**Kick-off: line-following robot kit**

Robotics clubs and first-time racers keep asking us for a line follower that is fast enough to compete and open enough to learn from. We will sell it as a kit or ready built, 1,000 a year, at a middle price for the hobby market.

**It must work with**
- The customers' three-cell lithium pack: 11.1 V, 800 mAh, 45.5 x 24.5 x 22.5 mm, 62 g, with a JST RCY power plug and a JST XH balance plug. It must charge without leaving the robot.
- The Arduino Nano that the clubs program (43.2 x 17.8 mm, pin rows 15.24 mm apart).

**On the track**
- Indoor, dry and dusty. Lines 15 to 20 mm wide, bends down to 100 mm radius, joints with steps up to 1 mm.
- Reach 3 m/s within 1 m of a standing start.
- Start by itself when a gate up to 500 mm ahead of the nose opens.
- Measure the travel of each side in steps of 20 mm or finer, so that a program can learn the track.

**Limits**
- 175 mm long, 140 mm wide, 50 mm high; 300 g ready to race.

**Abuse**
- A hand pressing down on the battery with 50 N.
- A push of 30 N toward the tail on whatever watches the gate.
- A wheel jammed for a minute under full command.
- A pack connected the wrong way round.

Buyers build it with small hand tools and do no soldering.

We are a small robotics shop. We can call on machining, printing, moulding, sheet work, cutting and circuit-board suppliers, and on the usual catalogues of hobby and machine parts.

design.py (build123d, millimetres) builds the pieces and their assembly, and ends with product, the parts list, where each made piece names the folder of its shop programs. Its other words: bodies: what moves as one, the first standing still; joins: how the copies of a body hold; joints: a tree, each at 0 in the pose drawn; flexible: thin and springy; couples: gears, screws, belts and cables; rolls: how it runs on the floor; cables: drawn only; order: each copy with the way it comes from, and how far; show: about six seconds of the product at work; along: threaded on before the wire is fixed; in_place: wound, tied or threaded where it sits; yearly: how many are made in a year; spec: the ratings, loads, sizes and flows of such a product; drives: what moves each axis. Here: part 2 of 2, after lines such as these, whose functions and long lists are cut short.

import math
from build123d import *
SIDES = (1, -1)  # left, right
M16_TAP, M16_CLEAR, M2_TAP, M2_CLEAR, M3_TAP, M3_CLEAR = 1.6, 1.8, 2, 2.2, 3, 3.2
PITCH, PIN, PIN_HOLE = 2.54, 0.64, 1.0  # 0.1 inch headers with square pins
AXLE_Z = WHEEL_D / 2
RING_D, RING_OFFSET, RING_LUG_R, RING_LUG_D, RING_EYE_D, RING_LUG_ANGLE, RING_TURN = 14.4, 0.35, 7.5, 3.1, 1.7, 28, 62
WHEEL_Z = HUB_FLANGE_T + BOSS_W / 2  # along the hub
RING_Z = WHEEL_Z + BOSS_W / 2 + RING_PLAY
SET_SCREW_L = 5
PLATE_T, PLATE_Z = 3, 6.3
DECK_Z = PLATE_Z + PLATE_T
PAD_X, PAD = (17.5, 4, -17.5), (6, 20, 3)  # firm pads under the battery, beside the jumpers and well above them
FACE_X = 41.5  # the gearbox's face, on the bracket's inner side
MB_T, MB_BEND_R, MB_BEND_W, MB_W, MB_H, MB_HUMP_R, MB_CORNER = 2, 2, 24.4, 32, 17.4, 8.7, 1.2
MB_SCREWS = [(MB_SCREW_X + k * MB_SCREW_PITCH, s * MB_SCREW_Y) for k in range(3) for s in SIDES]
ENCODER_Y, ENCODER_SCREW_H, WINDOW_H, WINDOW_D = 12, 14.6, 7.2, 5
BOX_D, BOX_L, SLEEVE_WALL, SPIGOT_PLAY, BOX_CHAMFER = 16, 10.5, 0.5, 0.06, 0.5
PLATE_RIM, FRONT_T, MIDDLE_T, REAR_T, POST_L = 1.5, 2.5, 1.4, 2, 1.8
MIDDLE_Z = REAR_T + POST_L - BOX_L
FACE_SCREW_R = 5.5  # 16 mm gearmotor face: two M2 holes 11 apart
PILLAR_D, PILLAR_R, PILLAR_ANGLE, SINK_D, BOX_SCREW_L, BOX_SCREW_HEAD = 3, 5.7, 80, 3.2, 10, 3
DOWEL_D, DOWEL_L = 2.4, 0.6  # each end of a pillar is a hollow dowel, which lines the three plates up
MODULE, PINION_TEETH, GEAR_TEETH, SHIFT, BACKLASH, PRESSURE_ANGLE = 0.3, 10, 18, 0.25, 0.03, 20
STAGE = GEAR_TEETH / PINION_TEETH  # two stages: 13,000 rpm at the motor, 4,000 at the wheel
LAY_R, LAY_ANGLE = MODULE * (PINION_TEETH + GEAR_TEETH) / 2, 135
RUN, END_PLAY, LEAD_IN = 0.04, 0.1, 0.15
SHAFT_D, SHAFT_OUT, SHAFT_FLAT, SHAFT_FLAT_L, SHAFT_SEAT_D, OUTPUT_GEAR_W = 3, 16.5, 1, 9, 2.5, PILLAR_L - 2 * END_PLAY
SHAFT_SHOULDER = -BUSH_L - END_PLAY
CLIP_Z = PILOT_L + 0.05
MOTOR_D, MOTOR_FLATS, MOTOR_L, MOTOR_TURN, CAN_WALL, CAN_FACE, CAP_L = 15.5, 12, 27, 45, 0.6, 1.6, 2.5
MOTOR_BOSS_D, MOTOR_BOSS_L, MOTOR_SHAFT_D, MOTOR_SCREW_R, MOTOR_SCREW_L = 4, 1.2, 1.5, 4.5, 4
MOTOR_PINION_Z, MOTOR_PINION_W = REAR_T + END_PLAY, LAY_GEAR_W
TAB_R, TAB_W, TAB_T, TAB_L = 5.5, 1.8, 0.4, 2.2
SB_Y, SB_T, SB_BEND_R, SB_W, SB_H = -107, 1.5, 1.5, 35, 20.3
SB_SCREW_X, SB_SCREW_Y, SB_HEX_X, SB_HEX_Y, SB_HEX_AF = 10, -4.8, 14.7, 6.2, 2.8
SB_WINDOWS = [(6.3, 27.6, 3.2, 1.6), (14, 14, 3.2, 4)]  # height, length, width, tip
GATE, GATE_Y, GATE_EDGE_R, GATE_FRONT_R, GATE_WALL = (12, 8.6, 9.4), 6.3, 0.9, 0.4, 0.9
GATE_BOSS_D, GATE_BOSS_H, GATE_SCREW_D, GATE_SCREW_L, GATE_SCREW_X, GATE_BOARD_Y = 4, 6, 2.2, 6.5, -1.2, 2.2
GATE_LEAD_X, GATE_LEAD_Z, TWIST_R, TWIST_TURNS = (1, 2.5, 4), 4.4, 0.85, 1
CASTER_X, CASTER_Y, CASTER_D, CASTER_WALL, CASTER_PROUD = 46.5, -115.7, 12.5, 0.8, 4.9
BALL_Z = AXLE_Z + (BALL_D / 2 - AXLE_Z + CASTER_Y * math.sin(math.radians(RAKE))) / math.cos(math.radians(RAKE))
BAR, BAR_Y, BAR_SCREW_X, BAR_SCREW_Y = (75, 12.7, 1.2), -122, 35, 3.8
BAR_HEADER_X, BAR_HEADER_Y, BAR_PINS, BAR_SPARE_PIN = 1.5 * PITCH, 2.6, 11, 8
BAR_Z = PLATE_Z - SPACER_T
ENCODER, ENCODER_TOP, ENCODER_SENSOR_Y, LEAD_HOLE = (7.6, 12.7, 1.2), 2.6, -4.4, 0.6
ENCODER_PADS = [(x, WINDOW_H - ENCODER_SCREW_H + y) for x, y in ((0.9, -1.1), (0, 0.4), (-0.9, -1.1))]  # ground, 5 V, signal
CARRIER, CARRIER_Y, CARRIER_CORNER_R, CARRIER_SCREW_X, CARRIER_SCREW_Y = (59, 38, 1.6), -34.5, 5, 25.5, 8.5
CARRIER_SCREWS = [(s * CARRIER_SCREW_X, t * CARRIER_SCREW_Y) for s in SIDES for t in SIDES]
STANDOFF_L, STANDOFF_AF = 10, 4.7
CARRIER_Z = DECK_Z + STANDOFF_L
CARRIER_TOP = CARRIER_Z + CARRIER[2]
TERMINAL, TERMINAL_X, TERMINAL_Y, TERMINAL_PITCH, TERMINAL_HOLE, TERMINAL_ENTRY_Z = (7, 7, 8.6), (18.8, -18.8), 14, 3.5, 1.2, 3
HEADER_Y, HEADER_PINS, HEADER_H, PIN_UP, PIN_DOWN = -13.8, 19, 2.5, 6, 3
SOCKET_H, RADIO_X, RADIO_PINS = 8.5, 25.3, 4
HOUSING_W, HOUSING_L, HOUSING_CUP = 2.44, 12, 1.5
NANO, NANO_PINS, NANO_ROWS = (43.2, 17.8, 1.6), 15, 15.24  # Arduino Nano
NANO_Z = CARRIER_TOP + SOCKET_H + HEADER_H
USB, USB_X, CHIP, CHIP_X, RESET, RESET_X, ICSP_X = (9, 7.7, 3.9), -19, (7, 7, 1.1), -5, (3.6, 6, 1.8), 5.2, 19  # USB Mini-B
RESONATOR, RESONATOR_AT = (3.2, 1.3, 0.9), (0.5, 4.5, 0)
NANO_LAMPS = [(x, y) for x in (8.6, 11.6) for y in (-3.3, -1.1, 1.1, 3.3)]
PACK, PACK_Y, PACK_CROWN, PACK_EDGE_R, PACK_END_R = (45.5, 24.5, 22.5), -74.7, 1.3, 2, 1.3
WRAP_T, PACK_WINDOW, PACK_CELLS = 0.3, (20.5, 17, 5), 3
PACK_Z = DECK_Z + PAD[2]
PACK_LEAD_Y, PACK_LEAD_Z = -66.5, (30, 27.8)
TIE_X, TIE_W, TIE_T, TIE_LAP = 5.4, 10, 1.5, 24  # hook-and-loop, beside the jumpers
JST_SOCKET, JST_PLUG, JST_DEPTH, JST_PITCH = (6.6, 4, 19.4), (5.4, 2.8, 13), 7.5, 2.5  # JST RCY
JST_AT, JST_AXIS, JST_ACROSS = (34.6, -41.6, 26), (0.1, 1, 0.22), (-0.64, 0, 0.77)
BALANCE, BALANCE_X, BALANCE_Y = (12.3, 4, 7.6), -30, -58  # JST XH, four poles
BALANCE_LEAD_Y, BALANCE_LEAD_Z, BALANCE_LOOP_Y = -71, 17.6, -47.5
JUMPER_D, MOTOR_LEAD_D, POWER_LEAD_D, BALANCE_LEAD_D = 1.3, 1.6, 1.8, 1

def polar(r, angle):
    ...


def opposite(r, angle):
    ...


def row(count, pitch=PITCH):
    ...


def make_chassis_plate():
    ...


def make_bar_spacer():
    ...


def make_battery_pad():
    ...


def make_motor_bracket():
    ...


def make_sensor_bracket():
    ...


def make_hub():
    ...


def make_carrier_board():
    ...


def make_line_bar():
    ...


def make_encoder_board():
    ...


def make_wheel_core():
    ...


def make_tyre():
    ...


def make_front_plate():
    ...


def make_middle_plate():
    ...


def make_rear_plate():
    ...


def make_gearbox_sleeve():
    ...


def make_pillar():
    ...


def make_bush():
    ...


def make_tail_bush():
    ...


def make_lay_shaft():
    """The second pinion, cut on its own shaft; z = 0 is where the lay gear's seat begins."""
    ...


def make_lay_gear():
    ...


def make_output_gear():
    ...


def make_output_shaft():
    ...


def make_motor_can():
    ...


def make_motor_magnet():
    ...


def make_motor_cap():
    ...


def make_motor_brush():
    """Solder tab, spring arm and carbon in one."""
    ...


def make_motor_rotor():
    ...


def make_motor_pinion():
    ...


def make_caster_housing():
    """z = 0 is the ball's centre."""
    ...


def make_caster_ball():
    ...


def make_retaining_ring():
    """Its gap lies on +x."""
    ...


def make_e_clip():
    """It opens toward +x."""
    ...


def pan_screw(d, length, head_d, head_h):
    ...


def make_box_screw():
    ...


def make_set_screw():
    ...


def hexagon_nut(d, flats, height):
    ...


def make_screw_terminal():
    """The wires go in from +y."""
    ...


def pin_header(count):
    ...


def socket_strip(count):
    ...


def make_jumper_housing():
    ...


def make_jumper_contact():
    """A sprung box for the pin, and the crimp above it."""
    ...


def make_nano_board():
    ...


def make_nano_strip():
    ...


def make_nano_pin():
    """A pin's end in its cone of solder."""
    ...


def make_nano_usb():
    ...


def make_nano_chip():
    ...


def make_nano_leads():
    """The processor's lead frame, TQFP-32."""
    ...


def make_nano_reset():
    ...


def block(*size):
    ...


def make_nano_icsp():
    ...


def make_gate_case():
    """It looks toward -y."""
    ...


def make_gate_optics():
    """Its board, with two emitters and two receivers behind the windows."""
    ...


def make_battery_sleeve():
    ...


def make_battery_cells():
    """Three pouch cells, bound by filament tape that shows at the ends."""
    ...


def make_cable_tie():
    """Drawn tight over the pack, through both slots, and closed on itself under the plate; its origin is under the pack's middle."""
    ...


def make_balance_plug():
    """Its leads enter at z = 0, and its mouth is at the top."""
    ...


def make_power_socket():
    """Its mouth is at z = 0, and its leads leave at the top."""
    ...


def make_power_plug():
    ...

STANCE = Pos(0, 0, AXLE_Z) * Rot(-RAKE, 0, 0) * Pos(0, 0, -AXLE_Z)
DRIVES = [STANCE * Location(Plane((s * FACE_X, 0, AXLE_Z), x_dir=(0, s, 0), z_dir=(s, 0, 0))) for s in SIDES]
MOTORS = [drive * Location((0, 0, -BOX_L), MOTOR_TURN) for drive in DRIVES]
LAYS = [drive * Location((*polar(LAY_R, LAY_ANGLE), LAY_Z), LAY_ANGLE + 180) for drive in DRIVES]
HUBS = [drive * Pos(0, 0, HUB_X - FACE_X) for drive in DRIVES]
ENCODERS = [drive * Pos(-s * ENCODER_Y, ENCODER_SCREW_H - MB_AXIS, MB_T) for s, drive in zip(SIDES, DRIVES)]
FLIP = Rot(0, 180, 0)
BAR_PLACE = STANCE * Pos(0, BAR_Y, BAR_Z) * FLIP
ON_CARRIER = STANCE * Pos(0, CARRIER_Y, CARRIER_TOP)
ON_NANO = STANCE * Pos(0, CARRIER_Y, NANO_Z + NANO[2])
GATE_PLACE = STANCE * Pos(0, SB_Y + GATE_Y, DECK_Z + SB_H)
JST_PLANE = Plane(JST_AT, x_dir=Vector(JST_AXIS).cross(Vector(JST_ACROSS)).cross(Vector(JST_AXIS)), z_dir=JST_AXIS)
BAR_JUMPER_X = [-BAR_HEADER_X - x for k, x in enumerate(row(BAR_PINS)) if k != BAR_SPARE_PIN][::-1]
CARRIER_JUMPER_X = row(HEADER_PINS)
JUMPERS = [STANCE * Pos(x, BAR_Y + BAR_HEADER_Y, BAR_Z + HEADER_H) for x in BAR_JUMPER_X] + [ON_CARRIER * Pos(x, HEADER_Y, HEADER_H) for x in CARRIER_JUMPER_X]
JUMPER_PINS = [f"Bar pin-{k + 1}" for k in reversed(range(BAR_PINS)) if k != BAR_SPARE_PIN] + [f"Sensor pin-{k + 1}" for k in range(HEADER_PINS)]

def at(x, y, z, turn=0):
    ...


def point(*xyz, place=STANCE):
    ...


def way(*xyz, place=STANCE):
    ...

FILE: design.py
def lead(colour, d, *corners):
    """A wire along straight runs, with bends of three diameters' radius at their corners."""
    corners = [Vector(c) for c in corners]
    runs = [(b - a).normalized() for a, b in zip(corners, corners[1:])]
    marks = [(corners[0], runs[0])]
    for corner, come, go in zip(corners[1:], runs, runs[1:]):
        tangent = 3.05 * d * math.tan(math.radians(come.get_angle(go)) / 2)
        marks += [(corner - come * tangent, come), (corner + go * tangent, go)]
    marks.append((corners[-1], runs[-1]))
    marks = [m for m, before in zip(marks, [None] + marks) if before is None or (m[0] - before[0]).dot(m[1]) > 0.05 or m[1].get_angle(before[1]) > 1]
    return {"d": d, "finish": f"{WIRE_COLOURS[colour]} plastic", "through": [["chassis", point(*p), way(*v)] for p, v in marks]}


WIRE_COLOURS = {"black": "#1c1c1e", "white": "#e8e8ec", "grey": "#a9a7b0", "violet": "#6a3fb5", "blue": "#2458c4", "green": "#1f9d62",
                "yellow": "#ecc92f", "orange": "#f26a1b", "red": "#d21f26", "brown": "#7d5248"}
RIBBON = list(WIRE_COLOURS)
TRIO = ("black", "red", "yellow")  # ground, 5 V, signal
ARCH_R = 4
PLUG_Y, PLUG_Z = CARRIER_Y + HEADER_Y, CARRIER_TOP + HEADER_H + HOUSING_L - HOUSING_CUP
RISER_Y, ARCH_Z = PLUG_Y - 2 * ARCH_R, PLUG_Z + ARCH_R + 0.6
LYING_Z = DECK_Z + JUMPER_D / 2 + 0.05


def into_header(pin):
    x = CARRIER_JUMPER_X[pin]
    return (x, RISER_Y, ARCH_Z), (x, PLUG_Y, ARCH_Z), (x, PLUG_Y, PLUG_Z)


def bar_jumper(k):
    x, y, window_x, run_x = BAR_JUMPER_X[k], BAR_Y + BAR_HEADER_Y, -11.3 + 1.55 * k, -13.3 + 1.38 * k
    foot = BAR_Z + HEADER_H + HOUSING_L - HOUSING_CUP
    return lead(RIBBON[k], JUMPER_D, (x, y, foot), (x, y, foot + 8.4), (window_x, SB_Y + SB_T / 2, DECK_Z + SB_WINDOWS[0][0]),
                (run_x, SB_Y + 9, LYING_Z), (run_x, RISER_Y, LYING_Z), *into_header(k))


def encoder_lead(s, k):
    """Through the bracket's window, low along the motor's front, and under the carrier."""
    pin = (13 if s > 0 else 10) + k
    u, v = ENCODER_PADS[k]
    y, z = -ENCODER_Y + s * u, DECK_Z + ENCODER_SCREW_H + v
    run_x = CARRIER_JUMPER_X[pin]
    sag, low, lane = DECK_Z + MB_T + 1.5, DECK_Z + 4 + 0.8 * k, 1 + s * (k - 1)
    bow = [(s * (FACE_X - 6.5), -9.6 - 2 * lane, sag), (s * (26 + 1.2 * lane), -11.6 - 2.8 * lane, sag)]
    return lead(TRIO[k], JUMPER_D, (s * (FACE_X + MB_T), y, z), (s * (FACE_X - 1.5), y, z), *bow, (run_x, -30, low), (run_x, RISER_Y, low), *into_header(pin))


def gate_lead(k):
    """The three leads are twisted together over the battery."""
    x, plug_x = GATE_LEAD_X[k], CARRIER_JUMPER_X[16 + k]
    y, z, top = SB_Y + GATE_Y + GATE_BOARD_Y + 0.8, DECK_Z + SB_H + GATE_LEAD_Z, PACK_Z + PACK[2]
    middle = Edge.make_three_point_arc((2, -87, top + 2.8), (6, -74, top + 4), (12.5, -59, top + 5.1))
    twist = []
    for t in (n / 6 for n in range(7)):
        across = (middle % t).cross(Vector(0, 0, 1)).normalized()
        u, v = polar(TWIST_R, 210 - 120 * k + 360 * TWIST_TURNS * t)
        twist.append(middle @ t + across * u + across.cross(middle % t) * v)
    return lead(TRIO[k], JUMPER_D, (x, y, z), (x, y + 3.5, z), *twist, (plug_x, PLUG_Y, ARCH_Z + 0.8), (plug_x, PLUG_Y, PLUG_Z))


def entry(terminal, pole, out):
    """Inside a terminal's clamp, and so far out behind it."""
    x, y, z = TERMINAL_X[terminal] + pole * TERMINAL_PITCH / 2, CARRIER_Y + TERMINAL_Y, CARRIER_TOP + TERMINAL_ENTRY_Z
    return (x, y - 1, z), (x, y + TERMINAL[1] / 2 + out, z)


def tab(s, pole):
    y, z = polar(pole * TAB_R, MOTOR_TURN)
    return Vector(s * (FACE_X - BOX_L - MOTOR_L - TAB_L + 0.6), s * y, AXLE_Z + z)


def jst(pole, z):
    return JST_PLANE.from_local_coords((pole * JST_PITCH / 2, 0, z))


def battery_lead(colour, pole, z):
    end, back = JST_DEPTH - JST_PLUG[2], PACK_Y + PACK[1] / 2 + 4
    return lead(colour, POWER_LEAD_D, (WRAP_T - PACK[0] / 2, PACK_LEAD_Y, z), (-26.5, PACK_LEAD_Y + 0.5, z + 0.5), (-26.5, back, z + 1), (-8, back, z - 2.5), (22, back, z - 3),
                jst(pole, end - 6), jst(pole, end + 2))


def balance_lead(colour, k):
    x, y, low = BALANCE_X - row(PACK_CELLS + 1, JST_PITCH)[k], BALANCE_LEAD_Y - 1.2 * BALANCE_LEAD_D * k, DECK_Z + BALANCE[1] / 2
    return lead(colour, BALANCE_LEAD_D, (WRAP_T - PACK[0] / 2, y, BALANCE_LEAD_Z), (x, y, BALANCE_LEAD_Z), (x, BALANCE_LOOP_Y, BALANCE_LEAD_Z),
                (x, BALANCE_LOOP_Y, low), (x, BALANCE_Y - 2, low))


def socket_lead(colour, pole, z, rise):
    """Soldered into the carrier from above: red in the left hole (+x), which is the carrier's plus, and black in the right one."""
    x, y = -pole * TERMINAL_PITCH / 2, CARRIER_Y + TERMINAL_Y
    return lead(colour, POWER_LEAD_D, jst(pole, JST_SOCKET[2] - 2), jst(pole, JST_SOCKET[2] + 9), (25, -9.5, z), (x, y, CARRIER_TOP + rise), (x, y, CARRIER_TOP))


def names(piece, *numbers):
    return [f"{piece}-{n}" for n in numbers]


def copies(piece, count):
    return names(piece, *range(1, count + 1))


def put(*parts, side, travel, **how):
    return {"put": list(parts), "from": side, "travel": travel, **how}


def plug_steps(numbers, travel):
    """Every other jumper, then those between."""
    return [put(*names("Jumper housing", *numbers[k::2]), *names("Jumper contact", *numbers[k::2]), side=ABOVE, travel=travel) for k in (0, 1)]


GEARMOTOR_SINGLES = ("Motor can", "Motor cap", "Motor rotor", "Motor pinion", "Rear plate", "Middle plate", "Front plate", "Gearbox sleeve", "Lay shaft", "Lay gear",
                     "Output gear", "Output shaft", "Bush", "Tail bush", "E-clip")
GEARMOTOR_PAIRS = ("Motor magnet", "Motor brush", "Motor screw", "Pillar", "Gearbox screw")


def drive_steps(n):
    """Gearmotor, bracket, encoder and wheel of one side, built aside."""
    out, inward = way(0, 0, 1, place=DRIVES[n - 1]), way(0, 0, -1, place=DRIVES[n - 1])
    pair = (2 * n - 1, 2 * n)
    gearmotor = [f"{piece}-{n}" for piece in GEARMOTOR_SINGLES] + [copy for piece in GEARMOTOR_PAIRS for copy in names(piece, *pair)]
    return [
        {"group": f"drive {n}", "steps": [
            {"put": gearmotor},
            put(f"Motor bracket-{n}", side=out, travel=50),
            put(*names("Face screw", *pair), side=out, travel=22),
            put(f"Encoder board-{n}", side=out, travel=18),
            put(f"Encoder screw-{n}", side=out, travel=24),
            put(f"Encoder nut-{n}", side=inward, travel=45),
            put(f"Hub-{n}", side=out, travel=15),
            put(f"Set screw-{n}", side=way(0, 1, 0, place=DRIVES[n - 1]), travel=12),
            put(f"Wheel core-{n}", f"Tyre-{n}", side=out, travel=15),
            put(f"Retaining ring-{n}", side=out, travel=6)]}]


def drive_joins(n):
    return [[f"Retaining ring-{n}", f"Hub-{n}", "snap"], [f"Caster housing-{n}", "Chassis plate-1", "snap"]]


def tapped(d, pitch, start, end, male=False):
    return {"male": male, "d": d, "pitch": pitch, "from": list(start), "to": list(end)}


if __name__ == "__main__":
    motor_bracket, front_plate, rear_plate, sleeve, pillar, bush = make_motor_bracket(), make_front_plate(), make_rear_plate(), make_gearbox_sleeve(), make_pillar(), make_bush()
    middle_plate, tail_bush = make_middle_plate(), make_tail_bush()
    lay_shaft, lay_gear, output_gear, output_shaft, e_clip = make_lay_shaft(), make_lay_gear(), make_output_gear(), make_output_shaft(), make_e_clip()
    can, magnet, cap, brush, rotor, pinion = make_motor_can(), make_motor_magnet(), make_motor_cap(), make_motor_brush(), make_motor_rotor(), make_motor_pinion()
    hub, core, tyre, ring, set_screw = make_hub(), make_wheel_core(), make_tyre(), make_retaining_ring(), make_set_screw()
    caster, ball, spacer, pad, encoder = make_caster_housing(), make_caster_ball(), make_bar_spacer(), make_battery_pad(), make_encoder_board()
    terminal, module_socket, housing, nano_strip, nano_pin = make_screw_terminal(), socket_strip(NANO_PINS), make_jumper_housing(), make_nano_strip(), make_nano_pin()
    m3x5, m3x6, m3x8 = (pan_screw(3, length, 5.6, 2.4) for length in (5, 6, 8))
    m16x4, box_screw = pan_screw(M16_TAP, MOTOR_SCREW_L, 3.2, 1.3), make_box_screw()
    m2x4, m2x6, m2x10 = (pan_screw(2, length, 4, 1.6) for length in (4, 6, 10))
    m2_nut, m3_nut, standoff = hexagon_nut(2, 4, 1.6), hexagon_nut(3, 5.5, 2.4), hexagon_nut(3, STANDOFF_AF, STANDOFF_L)
    lamp, icsp_pin, header_pin, contact = block(1.9, 1.2, 0.7), block(PIN, PIN, PIN_UP), block(PIN, PIN, PIN_DOWN + HEADER_H + PIN_UP), make_jumper_contact()
    assembly = Compound(children=[
        at(0, 0, PLATE_Z) * make_chassis_plate(),  # Chassis plate-1
        *[at(s * FACE_X, 0, DECK_Z, 90 - 90 * s) * motor_bracket for s in SIDES],  # Motor bracket
        *[at(s * x, y, PLATE_Z) * FLIP * m3x5 for s in SIDES for x, y in MB_SCREWS],  # Bracket screw
        *[drive * front_plate for drive in DRIVES],  # Front plate
        *[drive * Pos(0, 0, MIDDLE_Z) * middle_plate for drive in DRIVES],  # Middle plate
        *[drive * Pos(0, 0, -BOX_L) * rear_plate for drive in DRIVES],  # Rear plate
        *[drive * Pos(0, 0, PLATE_RIM - BOX_L) * sleeve for drive in DRIVES],  # Gearbox sleeve
        *[drive * Pos(x, y, MIDDLE_Z + MIDDLE_T) * pillar for drive in DRIVES for x, y in opposite(PILLAR_R, PILLAR_ANGLE)],  # Pillar
        *[drive * Pos(x, y, (BOX_SCREW_HEAD - SINK_D) / 2) * box_screw for drive in DRIVES for x, y in opposite(PILLAR_R, PILLAR_ANGLE)],  # Gearbox screw
        *[drive * Pos(x, y, MB_T) * m2x4 for drive in DRIVES for x, y in opposite(FACE_SCREW_R, 0)],  # Face screw
        *[drive * bush for drive in DRIVES],  # Bush
        *[drive * Pos(0, 0, MIDDLE_Z) * tail_bush for drive in DRIVES],  # Tail bush
        *[lay * lay_shaft for lay in LAYS],  # Lay shaft
        *[lay * lay_gear for lay in LAYS],  # Lay gear
        *[drive * Location((0, 0, SHAFT_SHOULDER - OUTPUT_GEAR_W), LAY_ANGLE + 180 / GEAR_TEETH) * output_gear for drive in DRIVES],  # Output gear
        *[drive * output_shaft for drive in DRIVES],  # Output shaft
        *[drive * Location((0, 0, CLIP_Z), -90) * e_clip for drive in DRIVES],  # E-clip
        *[motor * can for motor in MOTORS],  # Motor can
        *[motor * Rot(0, 0, turn) * magnet for motor in MOTORS for turn in (0, 180)],  # Motor magnet
        *[motor * cap for motor in MOTORS],  # Motor cap
        *[motor * Rot(0, 0, turn) * brush for motor in MOTORS for turn in (0, 180)],  # Motor brush
        *[motor * rotor for motor in MOTORS],  # Motor rotor
        *[drive * Location((0, 0, MOTOR_PINION_Z - BOX_L), LAY_ANGLE + 180 / PINION_TEETH) * pinion for drive in DRIVES],  # Motor pinion
        *[motor * Pos(x, y, REAR_T) * m16x4 for motor in MOTORS for x, y in opposite(MOTOR_SCREW_R, 0)],  # Motor screw
        *[place * hub for place in HUBS],  # Hub
        *[place * Pos(0, SHAFT_FLAT + SET_SCREW_L, WHEEL_Z) * Rot(-90, 0, 0) * set_screw for place in HUBS],  # Set screw
        *[place * Pos(0, 0, WHEEL_Z) * core for place in HUBS],  # Wheel core
        *[place * Pos(0, 0, WHEEL_Z) * tyre for place in HUBS],  # Tyre
        *[place * Location((0, 0, RING_Z), RING_TURN) * ring for place in HUBS],  # Retaining ring
        *[place * encoder for place in ENCODERS],  # Encoder board
        *[place * Pos(0, 0, ENCODER[2]) * m2x6 for place in ENCODERS],  # Encoder screw
        *[place * Pos(0, 0, -MB_T) * FLIP * m2_nut for place in ENCODERS],  # Encoder nut
        *[at(s * CASTER_X, CASTER_Y, BALL_Z) * caster for s in SIDES],  # Caster housing
        *[at(s * CASTER_X, CASTER_Y, BALL_Z) * ball for s in SIDES],  # Caster ball
        BAR_PLACE * make_line_bar(),  # Line bar-1
        BAR_PLACE * Pos(BAR_HEADER_X, BAR_HEADER_Y) * FLIP * pin_header(BAR_PINS),  # Bar header-1
        *[BAR_PLACE * Pos(BAR_HEADER_X + x, BAR_HEADER_Y, PIN_DOWN) * FLIP * header_pin for x in row(BAR_PINS)],  # Bar pin
        *[at(s * BAR_SCREW_X, BAR_Y + BAR_SCREW_Y, BAR_Z) * spacer for s in SIDES],  # Bar spacer
        *[BAR_PLACE * Pos(s * BAR_SCREW_X, BAR_SCREW_Y, BAR[2]) * m2x10 for s in SIDES],  # Bar screw
        *[at(s * BAR_SCREW_X, BAR_Y + BAR_SCREW_Y, DECK_Z) * m2_nut for s in SIDES],  # Bar nut
        at(0, SB_Y, DECK_Z) * make_sensor_bracket(),  # Sensor bracket-1
        *[at(s * SB_SCREW_X, SB_Y + SB_SCREW_Y, PLATE_Z) * FLIP * m3x8 for s in SIDES],  # Nose screw
        *[at(s * SB_SCREW_X, SB_Y + SB_SCREW_Y, DECK_Z + SB_T) * m3_nut for s in SIDES],  # Nose nut
        GATE_PLACE * make_gate_case(),  # Gate sensor case-1
        GATE_PLACE * make_gate_optics(),  # Gate sensor optics-1
        GATE_PLACE * Pos(GATE_SCREW_X, 0, -SB_T) * FLIP * pan_screw(GATE_SCREW_D, GATE_SCREW_L, 4.2, 1.8),  # Gate screw-1
        *[at(x, CARRIER_Y + y, DECK_Z) * standoff for x, y in CARRIER_SCREWS],  # Standoff
        *[at(x, CARRIER_Y + y, PLATE_Z) * FLIP * m3x6 for x, y in CARRIER_SCREWS],  # Standoff screw
        at(0, CARRIER_Y, CARRIER_Z) * make_carrier_board(),  # Carrier board-1
        *[ON_CARRIER * Pos(x, y) * m3x6 for x, y in CARRIER_SCREWS],  # Carrier screw
        *[ON_CARRIER * Pos(x, TERMINAL_Y) * terminal for x in TERMINAL_X],  # Screw terminal
        *[ON_CARRIER * Pos(0, s * NANO_ROWS / 2) * module_socket for s in SIDES],  # Module socket
        ON_CARRIER * Location((RADIO_X, 0, 0), 90) * socket_strip(RADIO_PINS),  # Radio socket-1
        ON_CARRIER * Pos(0, HEADER_Y) * pin_header(HEADER_PINS),  # Sensor header-1
        *[ON_CARRIER * Pos(x, HEADER_Y, -PIN_DOWN) * header_pin for x in CARRIER_JUMPER_X],  # Sensor pin
        at(0, CARRIER_Y, NANO_Z) * make_nano_board(),  # Nano board-1
        *[at(0, CARRIER_Y + s * NANO_ROWS / 2, NANO_Z) * nano_strip for s in SIDES],  # Nano strip
        *[ON_NANO * Pos(x, s * NANO_ROWS / 2) * nano_pin for s in SIDES for x in row(NANO_PINS)],  # Nano pin
        ON_NANO * Pos(USB_X, 0) * make_nano_usb(),  # Nano USB socket-1
        ON_NANO * Location((CHIP_X, 0, 0), 45) * make_nano_chip(),  # Nano processor-1
        ON_NANO * Location((CHIP_X, 0, 0), 45) * make_nano_leads(),  # Nano lead frame-1
        ON_NANO * Pos(RESET_X, 0) * make_nano_reset(),  # Nano reset button-1
        ON_NANO * Location(RESONATOR_AT, -45) * block(*RESONATOR),  # Nano resonator-1
        *[ON_NANO * Pos(x, y) * lamp for x, y in NANO_LAMPS],  # Nano chip part
        ON_NANO * Pos(ICSP_X, 0) * make_nano_icsp(),  # Nano ICSP base-1
        *[ON_NANO * Pos(ICSP_X + x, y, HEADER_H) * icsp_pin for x in row(2) for y in row(3)],  # Nano ICSP pin
        *[place * housing for place in JUMPERS],  # Jumper housing
        *[place * contact for place in JUMPERS],  # Jumper contact
        *[at(x, PACK_Y, DECK_Z) * pad for x in PAD_X],  # Battery pad
        at(0, PACK_Y, PACK_Z + PACK[2] / 2) * make_battery_sleeve(),  # Battery sleeve-1
        at(0, PACK_Y, PACK_Z + PACK[2] / 2) * make_battery_cells(),  # Battery cells-1
        at(BALANCE_X, BALANCE_Y, DECK_Z + BALANCE[1] / 2) * Rot(90, 0, 0) * make_balance_plug(),  # Balance plug-1
        at(TIE_X, PACK_Y, DECK_Z) * make_cable_tie(),  # Cable tie-1
        STANCE * Location(JST_PLANE) * make_power_socket(),  # Power socket-1
        STANCE * Location(JST_PLANE) * Pos(0, 0, JST_DEPTH - JST_PLUG[2]) * make_power_plug(),  # Power plug-1
    ])

ABOVE, BELOW = way(0, 0, 1), way(0, 0, -1)
HANDS = {1: "left", 2: "right"}
BLUE, BLACK, SOLDER_MASK = "#17468f paint", "#1b1b1d plastic", "#b3121c plastic"
MOTOR = "brushed DC geared motor 16 mm, 12 V 4000 rpm, 2 A stall, greased 3.24:1 spur gearbox, oil-filled bushes"
WHEEL = "robot wheel 41 x 10, 30 Shore A tread on a PP core, 1/2 inch hexagon bore"
MODULE_NAME = "Arduino Nano module 5 V"
GATE_NAME = "infrared proximity sensor 5 V, 600 mm"
BATTERY = "lithium polymer battery 3S 11.1 V 800 mAh"
JUMPER, SENSOR_HEADER, BAR_HEADER = "jumper wire socket, 2.54 mm", "pin header 1 x 19, 2.54 mm", "pin header 1 x 11, 2.54 mm"
CASTER = "plastic ball caster 9 mm, snap-in"
NANO_PARTS = ["Nano board-1", *copies("Nano strip", 2), *copies("Nano pin", 2 * NANO_PINS), "Nano USB socket-1", "Nano processor-1", "Nano lead frame-1",
              "Nano reset button-1", "Nano resonator-1", *copies("Nano chip part", len(NANO_LAMPS)), "Nano ICSP base-1", *copies("Nano ICSP pin", 6)]
CARRIER_PARTS = [*copies("Screw terminal", 2), *copies("Module socket", 2), "Radio socket-1", *copies("Sensor pin", HEADER_PINS)]

product = {
    "name": "Line-following robot",
    "yearly": 1000,
    "pieces": {
        "Chassis plate": {"folder": "chassis_plate", "material": "acrylic", "finish": "#ff4030 plastic"},
        "Motor bracket": {"folder": "motor_bracket", "material": "aluminium 5052-H32", "finish": BLUE,
                          "threads": [tapped(M3_TAP, 0.5, (x - FACE_X, y, 0), (x - FACE_X, y, MB_T)) for x, y in MB_SCREWS]},
        "Sensor bracket": {"folder": "sensor_bracket", "material": "structural steel S355", "finish": BLUE},
        "Bar spacer": {"folder": "bar_spacer", "material": "acrylic", "finish": BLACK},
        "Battery pad": {"folder": "battery_pad", "material": "TPE", "finish": "#d9d4d6 plastic"},
        "Hub": {"folder": "hub", "material": "aluminium 6061-T6", "finish": "aluminium"},
        "Carrier board": {"folder": "carrier_board", "material": "FR4", "finish": SOLDER_MASK},
        "Line bar": {"folder": "line_bar", "material": "FR4", "finish": SOLDER_MASK},
        "Encoder board": {"folder": "encoder_board", "material": "FR4", "finish": SOLDER_MASK},
        "Wheel core": {"bought": WHEEL, "material": "PP", "finish": "#26262a plastic", "grams": 4},
        "Tyre": {"bought": WHEEL, "material": "TPE", "finish": "#9ad648 plastic", "grams": 5},
        "Front plate": {"bought": MOTOR, "material": "brass", "finish": "nickel", "grams": 3.2,
                        "threads": [tapped(M2_TAP, 0.4, (x, y, 0), (x, y, -FRONT_T)) for x, y in opposite(FACE_SCREW_R, 0)]},
        "Middle plate": {"bought": MOTOR, "material": "brass", "finish": "brass", "grams": 1.7},
        "Rear plate": {"bought": MOTOR, "material": "brass", "finish": "nickel", "grams": 3,
                       "threads": [tapped(M16_TAP, 0.35, (x, y, 0), (x, y, REAR_T + POST_L - DOWEL_L - END_PLAY)) for x, y in opposite(PILLAR_R, PILLAR_ANGLE)]},
        "Gearbox sleeve": {"bought": MOTOR, "material": "aluminium", "finish": "aluminium", "grams": 0.5},

        "Pillar": {"bought": MOTOR, "material": "brass", "finish": "brass", "grams": 0.15},
        "Bush": {"bought": MOTOR, "material": "sintered bronze", "finish": "bronze", "grams": 0.4},
        "Tail bush": {"bought": MOTOR, "material": "sintered bronze", "finish": "bronze", "grams": 0.05},
        "Lay shaft": {"bought": MOTOR, "material": "hardened steel", "finish": "steel", "grams": 0.35},
        "Lay gear": {"bought": MOTOR, "material": "hardened steel", "finish": "steel", "grams": 0.25},
        "Output gear": {"bought": MOTOR, "material": "hardened steel", "finish": "steel", "grams": 0.35},
        "Output shaft": {"bought": MOTOR, "material": "hardened steel", "finish": "steel", "grams": 1.1},
        "E-clip": {"bought": MOTOR, "material": "spring steel", "finish": "blackened steel", "grams": 0.1},
        "Motor screw": {"bought": MOTOR, "material": "steel", "finish": "zinc steel", "grams": 0.12,
                        "threads": [tapped(M16_TAP, 0.35, (0, 0, 0), (0, 0, -MOTOR_SCREW_L), male=True)]},
        "Gearbox screw": {"bought": MOTOR, "material": "steel", "finish": "zinc steel", "grams": 0.16,
                          "threads": [tapped(M16_TAP, 0.35, (0, 0, -1), (0, 0, -BOX_SCREW_L), male=True)]},
        "Motor can": {"bought": MOTOR, "material": "steel", "finish": "#b81f28 paint", "grams": 7,
                      "threads": [tapped(M16_TAP, 0.35, (x, y, 0), (x, y, -CAN_FACE)) for x, y in opposite(MOTOR_SCREW_R, 0)]},
        "Motor magnet": {"bought": MOTOR, "material": "ferrite", "finish": "dark grey paint", "grams": 1.3},
        "Motor cap": {"bought": MOTOR, "material": "PA6", "finish": "#cfd0cc plastic", "grams": 0.6},
        "Motor brush": {"bought": MOTOR, "material": "brass", "finish": "brass", "grams": 0.1},
        "Motor rotor": {"bought": MOTOR, "material": "copper", "finish": "copper", "grams": 7.5},
        "Motor pinion": {"bought": MOTOR, "material": "brass", "finish": "brass", "grams": 0.07},
        "Caster housing": {"bought": CASTER, "material": "PP", "finish": "#f8d9d9 plastic", "grams": 0.6},
        "Caster ball": {"bought": CASTER, "material": "acetal (POM)", "finish": "#f3eeee plastic", "grams": 0.5},
        "Retaining ring": {"bought": "DIN 471 retaining ring 12 x 1", "material": "spring steel", "finish": "nickel", "grams": 0.5, "flexible": True},
        "Bracket screw": {"bought": "ISO7045 M3x5"},
        "Standoff screw": {"bought": "ISO7045 M3x6"},
        "Carrier screw": {"bought": "ISO7045 M3x6"},
        "Nose screw": {"bought": "ISO7045 M3x8"},
        "Nose nut": {"bought": "ISO4032 M3"},
        "Face screw": {"bought": "ISO7045 M2x4"},
        "Encoder screw": {"bought": "ISO7045 M2x6"},
        "Encoder nut": {"bought": "ISO4032 M2"},
        "Bar screw": {"bought": "ISO7045 M2x10"},
        "Bar nut": {"bought": "ISO4032 M2"},
        "Set screw": {"bought": "ISO4026 M3x5"},
        "Gate screw": {"bought": "TAPPING 2.2x6.5"},
        "Standoff": {"bought": "hexagon standoff M3 x 10, tapped through", "material": "brass", "finish": "brass", "grams": 1.1,
                     "threads": [tapped(M3_TAP, 0.5, (0, 0, 0), (0, 0, STANDOFF_L))]},
        "Screw terminal": {"bought": "screw terminal 2-pole, 3.5 mm, 10 A", "material": "PA6", "finish": "#4f9f6a plastic", "grams": 1},
        "Module socket": {"bought": "socket strip 1 x 15, 2.54 mm", "material": "PBT-GF30", "finish": BLACK, "grams": 1},
        "Radio socket": {"bought": "socket strip 1 x 4, 2.54 mm", "material": "PBT-GF30", "finish": BLACK, "grams": 0.3},
        "Sensor header": {"bought": SENSOR_HEADER, "material": "PBT-GF30", "finish": BLACK, "grams": 0.4},
        "Sensor pin": {"bought": SENSOR_HEADER, "material": "brass", "finish": "tin", "grams": 0.04},
        "Bar header": {"bought": BAR_HEADER, "material": "PBT-GF30", "finish": BLACK, "grams": 0.2},
        "Bar pin": {"bought": BAR_HEADER, "material": "brass", "finish": "tin", "grams": 0.04},
        "Jumper housing": {"bought": JUMPER, "material": "PA6", "finish": BLACK, "grams": 0.06},
        "Jumper contact": {"bought": JUMPER, "material": "brass", "finish": "tin", "grams": 0.06},
        "Nano board": {"bought": MODULE_NAME, "material": "FR4", "finish": "#2b5f8f paint", "grams": 2.8},
        "Nano strip": {"bought": MODULE_NAME, "material": "PBT-GF30", "finish": BLACK, "grams": 0.8},
        "Nano pin": {"bought": MODULE_NAME, "material": "brass", "finish": "tin", "grams": 0.02},
        "Nano USB socket": {"bought": MODULE_NAME, "material": "steel", "finish": "nickel", "grams": 0.8},
        "Nano processor": {"bought": MODULE_NAME, "material": "bakelite", "finish": "#3a3a3c plastic", "grams": 0.12},
        "Nano lead frame": {"bought": MODULE_NAME, "material": "copper", "finish": "tin", "grams": 0.05},
        "Nano reset button": {"bought": MODULE_NAME, "material": "PA6", "finish": "#e9e4d8 plastic", "grams": 0.1},
        "Nano resonator": {"bought": MODULE_NAME, "material": "ceramic", "finish": "nickel", "grams": 0.02},
        "Nano chip part": {"bought": MODULE_NAME, "material": "ceramic", "finish": "#e9e4d8 plastic", "grams": 0.01},
        "Nano ICSP base": {"bought": MODULE_NAME, "material": "PBT-GF30", "finish": BLACK, "grams": 0.15},
        "Nano ICSP pin": {"bought": MODULE_NAME, "material": "brass", "finish": "tin", "grams": 0.02},
        "Gate sensor case": {"bought": GATE_NAME, "material": "ABS", "finish": "#303030 plastic", "grams": 0.6},
        "Gate sensor optics": {"bought": GATE_NAME, "material": "FR4", "finish": "#08080a plastic", "grams": 0.4},
        "Battery sleeve": {"bought": BATTERY, "material": "PVC", "finish": "#2a62c4 plastic", "grams": 2},
        "Battery cells": {"bought": BATTERY, "material": "lithium polymer", "finish": "#f3c4c8 plastic", "grams": 58},
        "Balance plug": {"bought": "JST XH plug, 4-pole", "material": "PA6", "finish": "white plastic", "grams": 0.3},
        "Cable tie": {"bought": "hook-and-loop cable tie 10 mm, cut from the roll", "material": "PA6", "finish": "#e6d9e0 plastic", "grams": 0.6, "flexible": True},
        "Power socket": {"bought": "JST RCY socket, 2-pole", "material": "PA6", "finish": "#e8252f plastic", "grams": 0.6},
        "Power plug": {"bought": "JST RCY plug, 2-pole", "material": "PA6", "finish": "#e8252f plastic", "grams": 0.4},
    },
    # The power plug and the balance plug hang on their leads, and count as part of the chassis
    "bodies": {
        "chassis": ["Chassis plate-1"],
        **{f"{hand} wheel": [f"{piece}-{n}" for piece in ("Output shaft", "Output gear", "E-clip", "Hub", "Set screw", "Wheel core", "Tyre", "Retaining ring")]
           for n, hand in HANDS.items()},
        **{f"{hand} lay shaft": [f"Lay shaft-{n}", f"Lay gear-{n}"] for n, hand in HANDS.items()},
        **{f"{hand} rotor": [f"Motor rotor-{n}", f"Motor pinion-{n}"] for n, hand in HANDS.items()},
        **{f"{hand} caster": [f"Caster ball-{n}"] for n, hand in HANDS.items()},
    },
    "joins": [
        *drive_joins(1), *drive_joins(2),
        *[[part, "Carrier board-1", "solder"] for part in CARRIER_PARTS],
        *[[pin, "Line bar-1", "solder"] for pin in copies("Bar pin", BAR_PINS)],
        # Module, jumpers and power plug are held by sprung contacts, and pull off by hand
        *[[f"Nano strip-{n}", f"Module socket-{n}", "press"] for n in (1, 2)],
        *[[f"Jumper contact-{n}", pin, "press"] for n, pin in enumerate(JUMPER_PINS, 1)],
        ["Power plug-1", "Power socket-1", "press"],
        *[[pad, "Chassis plate-1", "glue"] for pad in copies("Battery pad", 3)],
        ["Cable tie-1", "Battery sleeve-1", "tie"], ["Cable tie-1", "Chassis plate-1", "tie"],
    ],
    "joints": [joint for (n, hand), s in zip(HANDS.items(), SIDES) for joint in (
        {"name": f"{hand} wheel", "type": "hinge", "on": "chassis", "moves": f"{hand} wheel", "at": point(0, 0, 0, place=DRIVES[n - 1]), "axis": [1, 0, 0]},
        {"name": f"{hand} lay shaft", "type": "hinge", "on": "chassis", "moves": f"{hand} lay shaft", "at": point(0, 0, 0, place=LAYS[n - 1]), "axis": [1, 0, 0]},
        {"name": f"{hand} rotor", "type": "hinge", "on": "chassis", "moves": f"{hand} rotor", "at": point(0, 0, 0, place=MOTORS[n - 1]), "axis": [1, 0, 0]},
        {"name": f"{hand} caster", "type": "ball", "on": "chassis", "moves": f"{hand} caster", "at": point(s * CASTER_X, CASTER_Y, BALL_Z), "axis": [1, 0, 0],
         "range": {"tilt": [-180, 180], "lean": [-180, 180]}})],
    "couples": [couple for n, hand in HANDS.items() for couple in (
        {"follows": f"{hand} lay shaft", "drive": f"{hand} wheel", "ratio": -STAGE, "between": [f"Lay shaft-{n}", f"Output gear-{n}"]},
        {"follows": f"{hand} rotor", "drive": f"{hand} lay shaft", "ratio": -STAGE, "between": [f"Motor pinion-{n}", f"Lay gear-{n}"]})],
    # Each gearmotor stalls at 39 mN m, and its tyre slips at 16. The speed is that at 12 V, without load.
    "drives": [{"joint": f"{hand} wheel", "by": [f"Motor can-{n}", f"Motor rotor-{n}"], "rated": 0.01, "peak": 0.035, "speed": 24000, "brake": False} for n, hand in HANDS.items()],
    "rolls": {"along": [0, -1, 0], "wheels": [["left wheel", "Tyre-1"], ["right wheel", "Tyre-2"], ["left caster.turn", "Caster ball-1"], ["right caster.turn", "Caster ball-2"]]},
    # Rails: 11.1 V, 4.2 A peak, from the pack through the keyed red plug (the robot's switch) and its soldered lead, then through the
    #        carrier's slow 5 A fuse and two MOSFETs back to back, which block a reversed pack and open under 9.6 V;
    #        5 V, 0.2 A, from the carrier's regulator to the Nano, the line bar, both encoders and the gate sensor.
    # Left motor: the carrier's left bridge (PWM D3, direction D5; overload to D2), left terminal, red and black lead.
    # Right motor: its right bridge (PWM D9, direction D10; overload to D11), right terminal, red and black lead.
    #        Each bridge of four MOSFETs limits its motor to 2 A, also in reversing, and cuts out at 100 C. When the mean of what it draws
    #        passes 0.55 A over 2.2 s, the carrier lowers that limit to the motor's rated 0.5 A (1.5 W): 0.8 s after a jam.
    # Line bar: ten jumpers to header pins 1 to 10 (ground, 5 V, A0 to A7).
    # Encoders: three leads each to pins 11 to 13 (right, D8) and 14 to 16 (left, D7), by way of the comparator. Each has one channel.
    # Gate sensor: three leads to pins 17 to 19 (D6). There is no brake, fan or stop button: the bridges brake by shorting the motors.
    "cables": [
        *[bar_jumper(k) for k in range(len(RIBBON))],
        *[encoder_lead(s, k) for s in SIDES for k in range(3)],
        *[gate_lead(k) for k in range(3)],
        battery_lead("black", 1, PACK_LEAD_Z[0]), battery_lead("red", -1, PACK_LEAD_Z[1]),
        *[balance_lead(colour, k) for k, colour in enumerate(("black", "blue", "yellow", "red"))],
        socket_lead("black", 1, 34.5, 11.5), socket_lead("red", -1, 31, 7.5),
        lead("red", MOTOR_LEAD_D, *entry(1, -1, 4), (-9, -10.5, 27), (-1.5, -6, 28.5), (-1, 7, 29.5), tab(-1, -1) + (0.5, 3, 4), tab(-1, -1)),
        lead("black", MOTOR_LEAD_D, *entry(1, 1, 3.4), (-6, -11.5, 22.5), (-2, -8, 23), tab(-1, 1)),
        lead("red", MOTOR_LEAD_D, *entry(0, 1, 5), (1.8, -10.5, 19.5), (1.8, -5, 29.5), (1.8, 4.5, 29.5), tab(1, 1)),
        lead("black", MOTOR_LEAD_D, *entry(0, -1, 3.4), (9, -12, 18), (2, -9, 16.6), tab(1, -1)),
    ],
    "order": [
        *drive_steps(1), *drive_steps(2),
        {"group": "bar", "steps": [{"put": ["Line bar-1"]}, put("Bar header-1", *copies("Bar pin", BAR_PINS), side=ABOVE, travel=6), put(*copies("Bar spacer", 2), side=ABOVE, travel=12)]},
        {"group": "gate", "steps": [{"put": ["Sensor bracket-1"]}, put("Gate sensor case-1", "Gate sensor optics-1", side=ABOVE, travel=10), put("Gate screw-1", side=BELOW, travel=25)]},
        {"group": "carrier", "steps": [{"put": ["Carrier board-1"]}, put(*CARRIER_PARTS, "Sensor header-1", side=ABOVE, travel=8)]},
        {"put": ["Chassis plate-1"]},
        *[put(f"Caster housing-{n}", f"Caster ball-{n}", side=BELOW, travel=15) for n in HANDS],
        *[put(f"@drive {n}", side=ABOVE, travel=30) for n in HANDS],
        put(*copies("Bracket screw", 2 * len(MB_SCREWS)), side=BELOW, travel=15),
        put("@bar", side=BELOW, travel=20),
        put(*copies("Bar screw", 2), side=BELOW, travel=18),
        put(*copies("Bar nut", 2), side=ABOVE, travel=10),
        put("@gate", side=ABOVE, travel=30),
        put(*copies("Nose screw", 2), side=BELOW, travel=18),
        put(*copies("Nose nut", 2), side=ABOVE, travel=30),
        put(*copies("Standoff", 4), side=ABOVE, travel=30),
        put(*copies("Standoff screw", 4), side=BELOW, travel=15),
        put("@carrier", side=ABOVE, travel=30),
        put("Power socket-1", side=ABOVE, travel=25),  # it comes on the carrier's lead
        put(*copies("Carrier screw", 4), side=ABOVE, travel=30),
        put(*NANO_PARTS, side=ABOVE, travel=20),
        *plug_steps(range(1, len(BAR_JUMPER_X) + 1), 40),
        *plug_steps(range(len(BAR_JUMPER_X) + 1, len(JUMPERS) + 1), 25),
        put(*copies("Battery pad", 3), side=ABOVE, travel=35),
        put("Battery sleeve-1", "Battery cells-1", side=ABOVE, travel=35),
        put("Balance plug-1", side=ABOVE, travel=35),
        {"put": ["Cable tie-1"], "in_place": "tied"},
        put("Power plug-1", side=way(*-Vector(JST_AXIS)), travel=12),
    ],
    "show": [
        {"move": {"roll": 90}, "seconds": 1.5},
        {"move": {"roll": 90}, "seconds": 0.5},
        {"move": {"roll": 420}, "seconds": 2.5},
        {"move": {"roll": 520}, "seconds": 1.5},
    ],
    "spec": {
        "grams": 270,
        "volts": 11.1,
        "size": [122, 155, 44],
        # It has no payload: these are a hand on the battery, and a push on the gate sensor.
        "loads": [{"on": "Chassis plate-1", "newtons": 50, "way": BELOW, "at": point(0, PACK_Y, DECK_Z)},
                  {"on": "Sensor bracket-1", "newtons": 30, "way": way(0, 1, 0), "at": point(0, SB_Y + GATE_Y, DECK_Z + SB_H)}],
    },
}
